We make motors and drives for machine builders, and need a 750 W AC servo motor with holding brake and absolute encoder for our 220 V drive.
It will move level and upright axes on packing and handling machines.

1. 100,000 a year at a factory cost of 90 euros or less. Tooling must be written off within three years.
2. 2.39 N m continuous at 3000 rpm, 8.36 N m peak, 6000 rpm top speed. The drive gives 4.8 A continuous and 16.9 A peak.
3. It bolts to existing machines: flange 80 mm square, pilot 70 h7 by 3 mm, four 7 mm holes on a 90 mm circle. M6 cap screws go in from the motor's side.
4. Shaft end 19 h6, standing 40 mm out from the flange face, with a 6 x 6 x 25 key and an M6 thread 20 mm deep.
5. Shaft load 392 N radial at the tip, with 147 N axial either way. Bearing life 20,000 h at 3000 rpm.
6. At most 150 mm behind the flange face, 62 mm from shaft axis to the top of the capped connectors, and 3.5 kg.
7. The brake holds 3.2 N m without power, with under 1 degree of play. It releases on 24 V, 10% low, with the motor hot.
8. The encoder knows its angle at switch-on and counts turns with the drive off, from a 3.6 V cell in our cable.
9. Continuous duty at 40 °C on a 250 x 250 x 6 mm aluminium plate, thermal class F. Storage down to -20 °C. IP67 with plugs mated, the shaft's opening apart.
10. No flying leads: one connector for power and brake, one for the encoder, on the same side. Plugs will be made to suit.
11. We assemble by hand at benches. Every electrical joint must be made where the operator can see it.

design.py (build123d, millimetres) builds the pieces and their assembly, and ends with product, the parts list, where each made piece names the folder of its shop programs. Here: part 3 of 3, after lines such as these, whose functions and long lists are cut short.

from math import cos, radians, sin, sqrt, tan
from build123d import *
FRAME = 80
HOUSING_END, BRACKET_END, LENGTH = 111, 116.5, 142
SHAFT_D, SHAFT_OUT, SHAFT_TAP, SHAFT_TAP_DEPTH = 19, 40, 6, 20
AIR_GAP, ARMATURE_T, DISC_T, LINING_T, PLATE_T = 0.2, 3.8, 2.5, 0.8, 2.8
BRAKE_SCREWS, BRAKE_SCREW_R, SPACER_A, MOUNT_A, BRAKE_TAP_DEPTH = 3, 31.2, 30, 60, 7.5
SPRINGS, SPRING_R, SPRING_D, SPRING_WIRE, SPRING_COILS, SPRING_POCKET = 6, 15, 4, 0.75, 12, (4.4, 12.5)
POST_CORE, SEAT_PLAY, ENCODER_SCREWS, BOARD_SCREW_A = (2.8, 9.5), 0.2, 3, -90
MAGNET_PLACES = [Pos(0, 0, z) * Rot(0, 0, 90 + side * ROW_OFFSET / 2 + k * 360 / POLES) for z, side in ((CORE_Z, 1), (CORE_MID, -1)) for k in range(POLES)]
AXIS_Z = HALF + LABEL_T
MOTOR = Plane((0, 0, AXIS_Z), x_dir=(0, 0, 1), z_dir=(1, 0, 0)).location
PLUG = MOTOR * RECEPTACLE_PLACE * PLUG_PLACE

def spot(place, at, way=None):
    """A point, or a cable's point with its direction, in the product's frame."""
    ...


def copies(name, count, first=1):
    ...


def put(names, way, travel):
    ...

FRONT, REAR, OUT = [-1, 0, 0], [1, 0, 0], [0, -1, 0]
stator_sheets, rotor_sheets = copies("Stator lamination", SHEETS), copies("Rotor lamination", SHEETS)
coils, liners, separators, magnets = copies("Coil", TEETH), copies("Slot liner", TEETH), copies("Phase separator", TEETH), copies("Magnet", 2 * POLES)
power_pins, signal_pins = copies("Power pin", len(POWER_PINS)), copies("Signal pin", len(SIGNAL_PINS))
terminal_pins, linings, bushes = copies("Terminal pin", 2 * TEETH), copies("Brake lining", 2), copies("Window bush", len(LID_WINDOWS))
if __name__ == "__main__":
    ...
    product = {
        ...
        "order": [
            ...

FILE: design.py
            # Rotor, brake, rear bearing and bracket are built on the bench, all in sight
            {"group": "rotor", "steps": [
                put("Shaft-1", REAR, 10), put("Balance plate-1", REAR, 100),
                *[put(sheet, REAR, 100) for sheet in rotor_sheets],
                *[put(m, spot(MOTOR * place, (0, 0, 0), (1, 0, 0))[2], 10) for m, place in zip(magnets, MAGNET_PLACES)], put("Balance plate-2", REAR, 65),
                {"put": ["Magnet band-1"], "in_place": "wound"},
                put("Brake hub-1", REAR, 55),
                {"group": "brake", "steps": [
                    put("Brake body-1", FRONT, 10), put("Brake coil-1", FRONT, 20), put("Brake receptacle-1", FRONT, 20),
                    {"put": ["Brake potting-1"], "in_place": "poured"}, put(copies("Brake spring", SPRINGS), FRONT, 20),
                    put("Armature-1", FRONT, 10), put(copies("Brake spacer", BRAKE_SCREWS), FRONT, 15),
                    {"group": "disc", "steps": [put("Friction disc-1", FRONT, 10), put(linings[0], FRONT, 10), put(linings[1], REAR, 10)]},
                    put("@disc", FRONT, 10), put("Brake plate-1", FRONT, 10), put(copies("Plate screw", BRAKE_SCREWS), FRONT, 20)]},  # a gauge centres the disc
                put("@brake", REAR, 50),  # turned until its square slips on the hub, with no force
                put(["Rear bearing outer-1", "Rear bearing inner-1"], REAR, 25),  # pressed to its shoulder by a sleeve on the inner ring
                put("Encoder hub-1", REAR, 15), put("Hub screw-1", REAR, 15),  # in the same press, with the shaft's output end on the anvil
                {"group": "bracket", "steps": [
                    put("Rear bracket-1", REAR, 10), put("O-ring-1", FRONT, 10), put("Wave washer-1", FRONT, 25), put("Bearing O-ring-1", FRONT, 20)]},
                put("@bracket", REAR, 25), put(copies("Brake screw", BRAKE_SCREWS), REAR, 25)]},  # a sliding fit; the brake is released as it is screwed on
            # The shaft is drawn in by its M6 thread, against a sleeve on the front bearing's inner ring, so that no balls are loaded
            put("@rotor", REAR, 155), put("Shaft ring-1", FRONT, 45), put(copies("Bracket screw", 4), REAR, 20),
            put("Brake plug-1", spot(PLUG, (0, 0, 0), (0, 0, 1))[2], 10), put("Lead cover gasket-1", OUT, 10),  # plugged in from outside
            put("Lead cover-1", OUT, 15), put(copies("Lead cover screw", 2), OUT, 15),
            # With the brake released and the shaft turning, the disc's tracks are centred optically, within 0.005, before its glue is cured
            put("Code disc-1", REAR, 10), put("Turn magnet-1", REAR, 10),
            put("Encoder seat-1", REAR, 20), put(copies("Seat screw", ENCODER_SCREWS), REAR, 25),
            # Last of all the motor is run against a reference encoder, and the board stores the zero and a table of corrections
            # The harness plug hangs on the cover's socket and is plugged in just before the cover goes on
            {"group": "encoder board", "steps": [put("Encoder board-1", REAR, 10), put(["Encoder header-1", "Harness plug-1"], REAR, 10)]},
            put("@encoder board", REAR, 10), put(copies("Board screw", ENCODER_SCREWS), REAR, 10), put("Cover gasket-1", REAR, 25),
            {"group": "cover", "steps": [
                put("Encoder cover-1", REAR, 10), put("Encoder socket gasket-1", OUT, 10),
                # The socket is moulded round its pins, not pushed over them
                {"group": "encoder socket", "steps": [put(signal_pins, OUT, 10), put("Encoder socket-1", OUT, 15), put(copies("Encoder socket insert", 2), OUT, 15)]},
                put("@encoder socket", OUT, 15), put(copies("Encoder socket screw", 2), OUT, 20)]},
            put("@cover", REAR, 30), put(copies("Washer", 4), REAR, 10), put(copies("Spring washer", 4), REAR, 10), put(copies("Cover screw", 4), REAR, 40),
            put("Oil seal-1", FRONT, 45), put("Key-1", [0, 1, 0], 10),  # a thin sleeve keeps the seal's lip off the keyway
            put(["Power cap-1", "Encoder cap-1", "Warning label-1"], OUT, 15), put("Rating label-1", [0, 0, -1], 5),
        ],
        "show": [
            {"move": {"brake release": AIR_GAP}, "seconds": 0.5},
            {"move": {"shaft": 720}, "seconds": 2.5},
            {"move": {"shaft": 180}, "seconds": 1.5},
            {"move": {"shaft": 360}, "seconds": 1},
            {"move": {"brake release": 0}, "seconds": 0.5},
        ],
        "carries": [{"on": ["Shaft-1"], "newtons": 392}],
        "stands": False,
        "mounted": ["Housing-1"],
        "spec": {
            "size": [SHAFT_OUT + LENGTH, None, FRAME], "grams": 3100, "volts": 220, "watts": 750, "ip": 67,  # with mated plugs, the shaft's opening apart
            "mates": [["Housing-1", "PCD 90"], ["Shaft-1", "M6"]],
            "loads": [{"on": "Shaft-1", "newtons": 147, "way": REAR, "at": [-SHAFT_OUT, 0, AXIS_Z]}, {"joint": "shaft", "newton_metres": 8.36}],
        },
    }
